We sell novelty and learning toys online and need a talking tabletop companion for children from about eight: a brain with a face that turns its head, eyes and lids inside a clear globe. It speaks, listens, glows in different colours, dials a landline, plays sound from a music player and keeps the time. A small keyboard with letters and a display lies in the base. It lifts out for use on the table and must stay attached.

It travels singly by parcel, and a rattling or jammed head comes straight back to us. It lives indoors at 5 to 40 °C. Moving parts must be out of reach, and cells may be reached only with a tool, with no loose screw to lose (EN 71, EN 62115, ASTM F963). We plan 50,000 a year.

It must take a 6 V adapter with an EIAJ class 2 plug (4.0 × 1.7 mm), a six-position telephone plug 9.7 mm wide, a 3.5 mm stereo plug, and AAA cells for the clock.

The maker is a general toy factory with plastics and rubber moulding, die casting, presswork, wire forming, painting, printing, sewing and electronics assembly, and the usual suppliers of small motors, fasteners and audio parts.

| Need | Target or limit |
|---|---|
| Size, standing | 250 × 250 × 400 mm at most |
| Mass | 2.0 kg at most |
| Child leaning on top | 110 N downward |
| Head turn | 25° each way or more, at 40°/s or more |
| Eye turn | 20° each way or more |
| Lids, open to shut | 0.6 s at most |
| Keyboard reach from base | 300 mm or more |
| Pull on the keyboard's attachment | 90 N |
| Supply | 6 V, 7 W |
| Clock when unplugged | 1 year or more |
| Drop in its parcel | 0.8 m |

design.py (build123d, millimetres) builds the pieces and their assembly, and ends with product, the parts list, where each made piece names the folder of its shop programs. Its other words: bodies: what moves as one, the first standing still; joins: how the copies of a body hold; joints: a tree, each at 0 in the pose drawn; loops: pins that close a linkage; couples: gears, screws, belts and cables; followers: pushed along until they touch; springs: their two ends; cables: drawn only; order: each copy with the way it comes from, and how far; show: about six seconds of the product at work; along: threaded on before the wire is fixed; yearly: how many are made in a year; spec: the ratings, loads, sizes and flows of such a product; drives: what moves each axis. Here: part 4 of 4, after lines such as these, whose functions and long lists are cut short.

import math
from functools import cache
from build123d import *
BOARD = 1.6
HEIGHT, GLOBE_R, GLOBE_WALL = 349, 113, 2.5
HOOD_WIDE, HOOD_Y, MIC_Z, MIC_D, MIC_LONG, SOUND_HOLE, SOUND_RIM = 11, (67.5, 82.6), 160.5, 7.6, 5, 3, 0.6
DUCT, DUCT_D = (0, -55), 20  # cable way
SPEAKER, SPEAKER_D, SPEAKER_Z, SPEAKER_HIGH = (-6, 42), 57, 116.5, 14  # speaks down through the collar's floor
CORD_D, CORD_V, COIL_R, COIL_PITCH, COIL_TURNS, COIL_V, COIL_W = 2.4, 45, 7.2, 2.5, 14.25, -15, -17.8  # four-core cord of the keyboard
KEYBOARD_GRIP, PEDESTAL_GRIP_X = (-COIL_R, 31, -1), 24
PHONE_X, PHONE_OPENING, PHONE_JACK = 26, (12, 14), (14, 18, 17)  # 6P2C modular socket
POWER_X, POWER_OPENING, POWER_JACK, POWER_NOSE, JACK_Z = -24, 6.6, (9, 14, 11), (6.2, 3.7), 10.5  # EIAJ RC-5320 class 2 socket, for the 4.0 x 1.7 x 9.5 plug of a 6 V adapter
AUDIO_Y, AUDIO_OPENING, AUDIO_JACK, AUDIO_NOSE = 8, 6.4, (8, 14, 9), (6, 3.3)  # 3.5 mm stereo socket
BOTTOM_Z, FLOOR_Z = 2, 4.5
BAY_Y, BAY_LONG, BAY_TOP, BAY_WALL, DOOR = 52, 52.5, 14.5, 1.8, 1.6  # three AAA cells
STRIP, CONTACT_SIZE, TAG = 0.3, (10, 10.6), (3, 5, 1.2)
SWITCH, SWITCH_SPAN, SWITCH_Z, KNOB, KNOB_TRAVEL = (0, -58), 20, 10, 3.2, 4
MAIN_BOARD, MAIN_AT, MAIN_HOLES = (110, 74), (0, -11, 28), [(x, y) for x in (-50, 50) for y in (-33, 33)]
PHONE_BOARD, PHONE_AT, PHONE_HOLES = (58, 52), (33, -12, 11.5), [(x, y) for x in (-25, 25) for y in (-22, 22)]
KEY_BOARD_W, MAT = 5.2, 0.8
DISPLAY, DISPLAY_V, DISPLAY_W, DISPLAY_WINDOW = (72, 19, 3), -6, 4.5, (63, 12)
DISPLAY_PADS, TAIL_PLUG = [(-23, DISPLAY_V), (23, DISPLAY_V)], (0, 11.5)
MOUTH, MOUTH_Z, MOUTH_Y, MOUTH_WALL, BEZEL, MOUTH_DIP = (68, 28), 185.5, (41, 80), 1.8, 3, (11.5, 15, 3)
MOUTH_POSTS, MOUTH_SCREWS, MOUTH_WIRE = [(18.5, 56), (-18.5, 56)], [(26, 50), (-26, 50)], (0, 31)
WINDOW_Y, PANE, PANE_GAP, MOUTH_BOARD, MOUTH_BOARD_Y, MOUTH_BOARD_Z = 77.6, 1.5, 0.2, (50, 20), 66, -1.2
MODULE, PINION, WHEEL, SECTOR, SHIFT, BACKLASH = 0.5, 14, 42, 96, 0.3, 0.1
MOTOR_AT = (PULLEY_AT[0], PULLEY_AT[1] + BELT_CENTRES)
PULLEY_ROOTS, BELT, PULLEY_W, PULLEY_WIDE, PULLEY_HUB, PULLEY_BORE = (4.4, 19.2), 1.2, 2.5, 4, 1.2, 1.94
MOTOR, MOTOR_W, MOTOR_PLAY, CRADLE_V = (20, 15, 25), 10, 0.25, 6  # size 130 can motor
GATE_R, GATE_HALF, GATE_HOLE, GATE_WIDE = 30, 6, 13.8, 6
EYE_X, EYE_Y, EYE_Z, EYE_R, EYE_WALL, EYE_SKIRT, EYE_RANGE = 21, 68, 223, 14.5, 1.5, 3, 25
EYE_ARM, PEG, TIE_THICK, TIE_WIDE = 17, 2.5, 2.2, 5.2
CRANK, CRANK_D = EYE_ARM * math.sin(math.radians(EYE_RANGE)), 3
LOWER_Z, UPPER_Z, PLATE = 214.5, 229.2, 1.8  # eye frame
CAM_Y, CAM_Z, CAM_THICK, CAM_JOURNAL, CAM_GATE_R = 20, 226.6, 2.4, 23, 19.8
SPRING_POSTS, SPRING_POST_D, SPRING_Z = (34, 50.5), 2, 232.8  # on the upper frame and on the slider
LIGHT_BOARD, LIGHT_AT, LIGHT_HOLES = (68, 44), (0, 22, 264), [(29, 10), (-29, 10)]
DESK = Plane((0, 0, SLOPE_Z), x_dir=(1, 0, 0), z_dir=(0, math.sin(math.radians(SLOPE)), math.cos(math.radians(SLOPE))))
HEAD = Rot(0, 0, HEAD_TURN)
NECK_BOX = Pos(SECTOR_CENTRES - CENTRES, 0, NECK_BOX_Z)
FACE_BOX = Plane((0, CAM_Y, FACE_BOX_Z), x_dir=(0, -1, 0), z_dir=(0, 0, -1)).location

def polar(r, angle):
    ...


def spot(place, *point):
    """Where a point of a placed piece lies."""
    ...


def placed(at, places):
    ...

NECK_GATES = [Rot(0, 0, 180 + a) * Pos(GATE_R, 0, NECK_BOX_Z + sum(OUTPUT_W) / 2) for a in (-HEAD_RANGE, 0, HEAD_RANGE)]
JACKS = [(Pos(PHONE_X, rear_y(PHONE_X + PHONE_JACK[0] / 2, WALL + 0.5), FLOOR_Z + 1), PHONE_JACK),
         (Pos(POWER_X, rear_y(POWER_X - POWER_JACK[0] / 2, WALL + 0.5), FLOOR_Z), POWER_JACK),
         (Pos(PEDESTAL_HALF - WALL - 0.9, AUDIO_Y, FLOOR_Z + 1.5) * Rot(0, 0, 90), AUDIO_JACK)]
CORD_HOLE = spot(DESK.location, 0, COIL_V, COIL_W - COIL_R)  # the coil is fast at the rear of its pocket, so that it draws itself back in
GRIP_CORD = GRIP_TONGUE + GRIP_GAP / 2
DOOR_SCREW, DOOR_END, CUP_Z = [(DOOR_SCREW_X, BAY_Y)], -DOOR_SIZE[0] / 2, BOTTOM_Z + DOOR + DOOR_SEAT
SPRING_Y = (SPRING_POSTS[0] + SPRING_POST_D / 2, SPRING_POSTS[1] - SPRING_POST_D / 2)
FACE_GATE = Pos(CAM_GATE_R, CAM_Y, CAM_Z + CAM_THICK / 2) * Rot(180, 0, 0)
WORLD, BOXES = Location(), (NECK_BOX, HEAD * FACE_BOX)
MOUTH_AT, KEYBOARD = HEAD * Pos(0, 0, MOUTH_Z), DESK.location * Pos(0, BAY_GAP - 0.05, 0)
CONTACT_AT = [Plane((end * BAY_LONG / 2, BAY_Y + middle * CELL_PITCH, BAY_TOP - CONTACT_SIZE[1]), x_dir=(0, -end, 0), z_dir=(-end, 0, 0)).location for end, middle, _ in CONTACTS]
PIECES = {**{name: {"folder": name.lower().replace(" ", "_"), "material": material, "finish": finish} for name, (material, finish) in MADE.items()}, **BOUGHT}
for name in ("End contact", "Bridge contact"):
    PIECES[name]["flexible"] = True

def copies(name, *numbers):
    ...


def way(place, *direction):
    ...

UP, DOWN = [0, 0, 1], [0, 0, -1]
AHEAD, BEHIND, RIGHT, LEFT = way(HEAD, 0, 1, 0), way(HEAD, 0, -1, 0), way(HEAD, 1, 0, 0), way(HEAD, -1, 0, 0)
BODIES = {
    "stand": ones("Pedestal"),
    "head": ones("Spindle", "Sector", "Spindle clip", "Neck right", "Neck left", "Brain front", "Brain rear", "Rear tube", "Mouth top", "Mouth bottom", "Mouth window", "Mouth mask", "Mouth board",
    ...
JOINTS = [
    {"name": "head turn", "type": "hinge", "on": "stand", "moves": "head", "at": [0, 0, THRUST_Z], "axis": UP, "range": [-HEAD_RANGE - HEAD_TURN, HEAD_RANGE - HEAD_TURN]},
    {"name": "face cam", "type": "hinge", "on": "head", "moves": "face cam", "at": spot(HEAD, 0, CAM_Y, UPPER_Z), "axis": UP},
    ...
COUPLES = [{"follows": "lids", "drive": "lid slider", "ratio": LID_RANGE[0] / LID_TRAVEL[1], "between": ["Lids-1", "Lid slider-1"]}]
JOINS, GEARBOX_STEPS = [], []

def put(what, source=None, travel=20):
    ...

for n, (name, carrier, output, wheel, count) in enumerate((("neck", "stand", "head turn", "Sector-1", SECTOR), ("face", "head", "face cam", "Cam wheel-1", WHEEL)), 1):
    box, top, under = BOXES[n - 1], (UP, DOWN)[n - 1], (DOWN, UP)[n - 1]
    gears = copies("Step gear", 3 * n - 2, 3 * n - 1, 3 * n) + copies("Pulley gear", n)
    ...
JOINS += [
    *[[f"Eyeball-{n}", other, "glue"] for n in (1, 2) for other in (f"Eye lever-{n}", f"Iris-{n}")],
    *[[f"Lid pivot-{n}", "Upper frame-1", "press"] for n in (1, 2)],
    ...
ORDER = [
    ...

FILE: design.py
    put(copies("Cell", 1, 2, 3), DOWN), put("Door retainer-1", DOWN),
    {"put": ["Battery door-1"], "turn": {"at": [DOOR_END, BAY_Y, BOTTOM_Z], "axis": [0, 1, 0], "angle": 25}, "path": [[1.6, 0, 0], [0, 0, -20]]}, put("Door screw-1", DOWN),
    {"put": ["@keyboard"], "path": [way(KEYBOARD, 0, 0, 12), way(KEYBOARD, 0, 130, 0)]}]

# Keyed plugs on the boards, from each board's middle
MAIN_PLUGS = {"head": (0, -31), "neck motor": (-16, -31), "gate 1": (-26, -31), "gate 2": (-37, -31), "gate 3": (17, -31), "microphone": (27, -31), "power": (39, -31),
              "keyboard": (47, -14), "speaker": (-48, 14), "cells": (-38, 31), "audio": (47, 18), "telephone": (47, 2)}
PHONE_PLUGS = {"line": (-7, -21), "main": (22, 4)}
LIGHT_PLUGS = {"head": (22, -17), "motor": (-27, -17), "gate": (27, -5), "mouth": (-23, -4)}


def lead(d, colour, *corners):
    """A cable from corner to corner, each given as (body, place, x, y, z), with bends of 3.4 diameters' radius."""
    points = [Vector(spot(place, *p)) for _, place, *p in corners]
    runs = [(b - a).normalized() for a, b in zip(points, points[1:])]
    through = [(corners[0][0], points[0], runs[0])]
    for (body, *_), p, before, after in zip(corners[1:], points[1:], runs, runs[1:]):
        half = math.radians(before.get_angle(after)) / 2
        r, middle = 3.4 * d, (before + after).normalized()
        through += [(body, p - before * r * math.tan(half), before), (body, p + (after - before).normalized() * r * (1 / math.cos(half) - 1), middle), (body, p + after * r * math.tan(half), after)] if half > 0.01 else [(body, p, after)]
    through.append((corners[-1][0], points[-1], runs[-1]))
    return {"d": d, "finish": f"{colour} rubber", "through": [[body, [round(v, 2) for v in p], [round(v, 3) for v in run]] for body, p, run in through]}


def fixed(*points):
    return [("stand", WORLD, *p) for p in points]


def turning(*points):
    return [("head", HEAD, *p) for p in points]


def plug(name, high, at=MAIN_AT, plugs=MAIN_PLUGS, pin=(0, 0)):
    """The last two corners of a cable: above its plug, and on the board."""
    x, y = placed(at, placed(plugs[name], [pin]))[0]
    return (x, y, at[2] + BOARD + high), (x, y, at[2] + BOARD)


def duct(x, y, name, pin=(0, 0), z=(122, 56)):
    """Down the column to a plug of the main board."""
    return fixed((x, DUCT[1] + y, z[0]), (x, DUCT[1] + y, z[1]), *plug(name, 12, pin=pin))


def keyboard_cord():
    """Out of the keyboard through its grip, coiled in the pocket, and through the second grip to the main board. The coil draws out to 400 mm."""
    on_keyboard = lambda *points: [("stand", KEYBOARD, *p) for p in points]
    lying, start = KEYBOARD_GRIP[2] - GRIP_CORD, COIL_V + COIL_PITCH * COIL_TURNS
    cord = lead(CORD_D, "black", *on_keyboard((-COIL_R, CORD_V, KEY_BOARD_W - BOARD), (-COIL_R, CORD_V, lying), (-COIL_R, start, lying), (-COIL_R, start, COIL_W)))
    for step in range(1, round(8 * COIL_TURNS)):
        across, down = polar(COIL_R, 45 * step)
        run = Vector(down, -COIL_PITCH / (2 * math.pi), -across).normalized()
        cord["through"].append(["stand", [round(v, 2) for v in spot(DESK.location, -across, start - COIL_PITCH * step / 8, COIL_W - down)], way(DESK.location, *run)])
    cord["through"] += lead(CORD_D, "black", *fixed(CORD_HOLE, *plug("keyboard", CORD_HOLE[2] - MAIN_AT[2] - BOARD)))["through"]
    return cord


# Supply: a 6 V 1.5 A adapter feeds the power socket; the slide switch, which cuts all drives, and a 1.5 A resettable fuse lie in its live core.
#   5.6 V, 1.2 A: motor bridges, speaker amplifier, brain lamps, hook relay.   4.5 V cells, 1 uA: clock.
#   3.3 V from the main board, 0.15 A: controllers, flash, neck gates, keyboard.   3.3 V from the light board, 0.06 A: shift registers, mouth lamps, cam gate.
# Neck motor: one bridge of a DRV8847 on the main board (1 A; the motor stalls at 0.6 A), by its own pair.   Face motor: its second bridge, by the head harness and the light board.
# Light gates: three inputs of the motion controller, each on its own lead; the cam's gate by the head harness.   Lamps: a shift register on the light board and one on the mouth board.
# A series diode guards every board against a reversed adapter; the cells reach only the clock, through 1 kilohm and a diode of their own.
# The head harness ends below in two JST SH plugs of five and three ways (6.6 and 4.9 over their corners), which pass the spindle's bore of 7 one behind the other; drawn as one cable
# Each grip pinches the keyboard's cord by 0.4; drawn round
# Leads to the main board are cut 100 mm longer than drawn, so that the bottom can be lowered and unplugged
light = lambda name, high, pin=(0, 0): turning(*plug(name, high, LIGHT_AT, LIGHT_PLUGS, pin))
TERMINALS = [(MOTOR_AT[0] + x, MOTOR_AT[1] + MOTOR[1] / 2 + 2, MOTOR_W + MOTOR[2] - 2.4) for x in (3.5, -3.5)]
PAIR = (("red", -1), ("black", 1))
TAGS = [spot(CONTACT_AT[k], 0, CONTACT_SIZE[1] + 4.5, STRIP) for k in (0, 3)]
CABLES = [
    lead(4, "grey", *light("head", 24)[::-1], *turning((28, -28, 289.6), (28, -28, 218.5), (0, 0, 218.5), (0, 0, 190)), *fixed((0, 0, 120), (7, -27, 120), (4, -57, 120), (4, -57, 62), *plug("head", 12))),
    *[lead(1.2, colour, *turning(spot(FACE_BOX, *at), (-52.2, CAM_Y - at[0], 226.4), (-54, -18 + 1.5 * k, 277)), *light("motor", 12, (-k, 0))) for at, (colour, k) in zip(TERMINALS, PAIR)],
    lead(1.8, "black", *turning(spot(FACE_GATE, 9.5, 0, -3), (42, CAM_Y, 230.8), (42, CAM_Y, 277.6)), *light("gate", 12)),
    lead(2.6, "blue", *turning((0, MOUTH_BOARD_Y, MOUTH_Z), (0, MOUTH_WIRE[1], MOUTH_Z), (0, MOUTH_WIRE[1], 212.4), (-43, MOUTH_WIRE[1], 212.4), (-43, 26, 281.6)), *light("mouth", 16)),
    *[lead(1.2, colour, *fixed(spot(NECK_BOX, *at), (55.5 - 3.5 * k, 52.5 - k, 148.2), (44, 51 - k, 146), (35, 47 - k, 139), (17 + k, 30 - k, 138), (9 + k, 17 - k, 127), (-10 + k, 9 - k, 122), (-5 + k, -30, 122)), *duct(0.8 * k - 1, 6, "neck motor", (k, 0)))
      for at, (colour, k) in zip(TERMINALS, PAIR)],
    *[lead(1.8, "black", *fixed(spot(gate, 6, 0, -GATE_HALF), spot(gate, 6, 0, -14.7)), *duct(x, y, name)) for gate, (x, y), name in zip(NECK_GATES, ((-3.9, 4), (-5.4, 1), (-2.6, -5.8)), ("gate 1", "gate 2", "gate 3"))],
    lead(1.4, "grey", *fixed((0, HOOD_Y[1] - 1.9 - MIC_LONG, MIC_Z), (0, 70.7, MIC_Z), (0, 70.7, 139), (0, 30, 139), (4, 20, 129), (7, 0, 128), (7, -20, 125)), *duct(0.4, -6.8, "microphone")),
    keyboard_cord(),
    lead(0.3, "orange", *[("stand", KEYBOARD, 0, v, w) for v, w in ((1, DISPLAY_W), (1, 2.3), (TAIL_PLUG[1], 2.3), (TAIL_PLUG[1], KEY_BOARD_W - BOARD))]),
    *[lead(1.2, colour, *fixed((SPEAKER[0] + 3 * k, SPEAKER[1] - 20.8, SPEAKER_Z + 5.3), (-8 + 3 * k, 14, 122.5), (-18 + 1.5 * k, -10, 118)), *duct(-7.7 + 0.7 * k, -2.6 - 0.4 * k, "speaker", (0, -k), (118, 58 - 1.6 * k))) for colour, k in PAIR],
    lead(1, "red", *fixed(TAGS[0], (TAGS[0][0], TAGS[0][1], 23), (-36, 33, 25), (-39, 29, 37.6), *plug("cells", 8, pin=(-1, 0)))),
    lead(1, "black", *fixed(TAGS[1], (TAGS[1][0], TAGS[1][1] - 3, 22), (10, 50, 20), (-28, 46, 21), (-31, 32, 24), (-37, 29, 37.6), *plug("cells", 8, pin=(1, 0)))),
    lead(1.3, "red", *fixed(spot(JACKS[1][0], 2, POWER_JACK[1], 9), (-22, -53, 13.5), (-10, -53, 20), (-2, -58, 20), (-2, -58, SWITCH_Z + 3))),
    lead(1.3, "red", *fixed((2, -58, SWITCH_Z + 3), (2, -58, 24), (34, -54, 28), (37, -52, 41.6), *plug("power", 12, pin=(-1.25, 0)))),
    lead(1.3, "black", *fixed(spot(JACKS[1][0], -2, POWER_JACK[1], 9), (-26, -52, 13.5), (-20, -52, 26), (36, -51, 31), (40, -53, 43.6), *plug("power", 12, pin=(1.25, 0)))),
    lead(1.8, "grey", *fixed(spot(JACKS[2][0], 0, AUDIO_JACK[1] - 3, AUDIO_JACK[2]), (70, AUDIO_Y, 41.6), *plug("audio", 12))),
    lead(1.6, "green", *fixed(spot(JACKS[0][0], 0, PHONE_JACK[1], 13), (PHONE_X, -46, 18.5), *plug("line", 11, PHONE_AT, PHONE_PLUGS))),
    lead(2.4, "grey", *fixed(*plug("main", 11, PHONE_AT, PHONE_PLUGS)[::-1], (72, -12, 24.1), (68, -9, 43.6), *plug("telephone", 14)))]

BELT_RATIO = (PULLEY_ROOTS[1] + BELT) / (PULLEY_ROOTS[0] + BELT)
BOX_RATIO = BELT_RATIO * (WHEEL / PINION) ** 3
MOTOR_RPM, MOTOR_RATED, MOTOR_PEAK, EFFICIENCY = 8400, 0.0004, 0.0009, 0.45  # at 5.6 V; N m; the belt slips at the peak, well short of the stall


def drive(joint, n, count):
    ratio = BOX_RATIO * count / PINION
    return {"joint": joint, "by": [f"Motor-{n}", f"Armature-{n}"], "rated": round(MOTOR_RATED * ratio * EFFICIENCY, 3), "peak": round(MOTOR_PEAK * ratio * EFFICIENCY, 3), "speed": round(6 * MOTOR_RPM / ratio), "brake": False}


product = {
    "name": "Brian the Brain",
    "yearly": 50000,
    "pieces": PIECES,
    "bodies": BODIES,
    "joins": JOINS,
    "joints": JOINTS,
    "couples": COUPLES,
    "loops": [
        {"between": ["tie bar", "left eye"], "at": spot(HEAD, -EYE_X, EYE_Y - EYE_ARM, LOWER_Z + PLATE + 1), "axis": UP},
        {"between": ["tie bar", "face cam"], "type": "slot", "at": spot(HEAD, 0, CAM_Y - CRANK, LOWER_Z + PLATE + 1), "axis": UP, "along": AHEAD}],
    "followers": [{"joint": "lid slider", "between": ["Lid slider-1", "Cam wheel-1"], "toward": -1}],
    "springs": [{"copy": "Lid spring-1", "from": ["head", spot(HEAD, 0, SPRING_Y[0], SPRING_Z)], "to": ["lid slider", spot(HEAD, 0, SPRING_Y[1], SPRING_Z)]}],
    "drives": [drive("head turn", 1, SECTOR), drive("face cam", 2, WHEEL)],  # top speeds; the controller pulses the neck down to 45 degrees a second
    "cables": CABLES,
    "order": ORDER,
    "show": [
        {"light": True, "seconds": 0.3},
        {"move": {"head turn": 24, "face cam": 90}, "seconds": 1.2},
        {"move": {"face cam": 182}, "seconds": 0.9},
        {"move": {"head turn": -32, "face cam": 270}, "seconds": 1.6},
        {"move": {"head turn": 0, "face cam": 360}, "seconds": 1.2},
        {"move": {"face cam": 450}, "seconds": 0.9}],
    "spec": {"size": [2 * GLOBE_R, 2 * GLOBE_R, HEIGHT], "grams": 1850, "volts": 6, "watts": 7,
             "loads": [{"on": "Globe front-1", "newtons": 110, "way": DOWN, "at": [0, 0, HEIGHT]}]},  # a child leaning on the globe
}
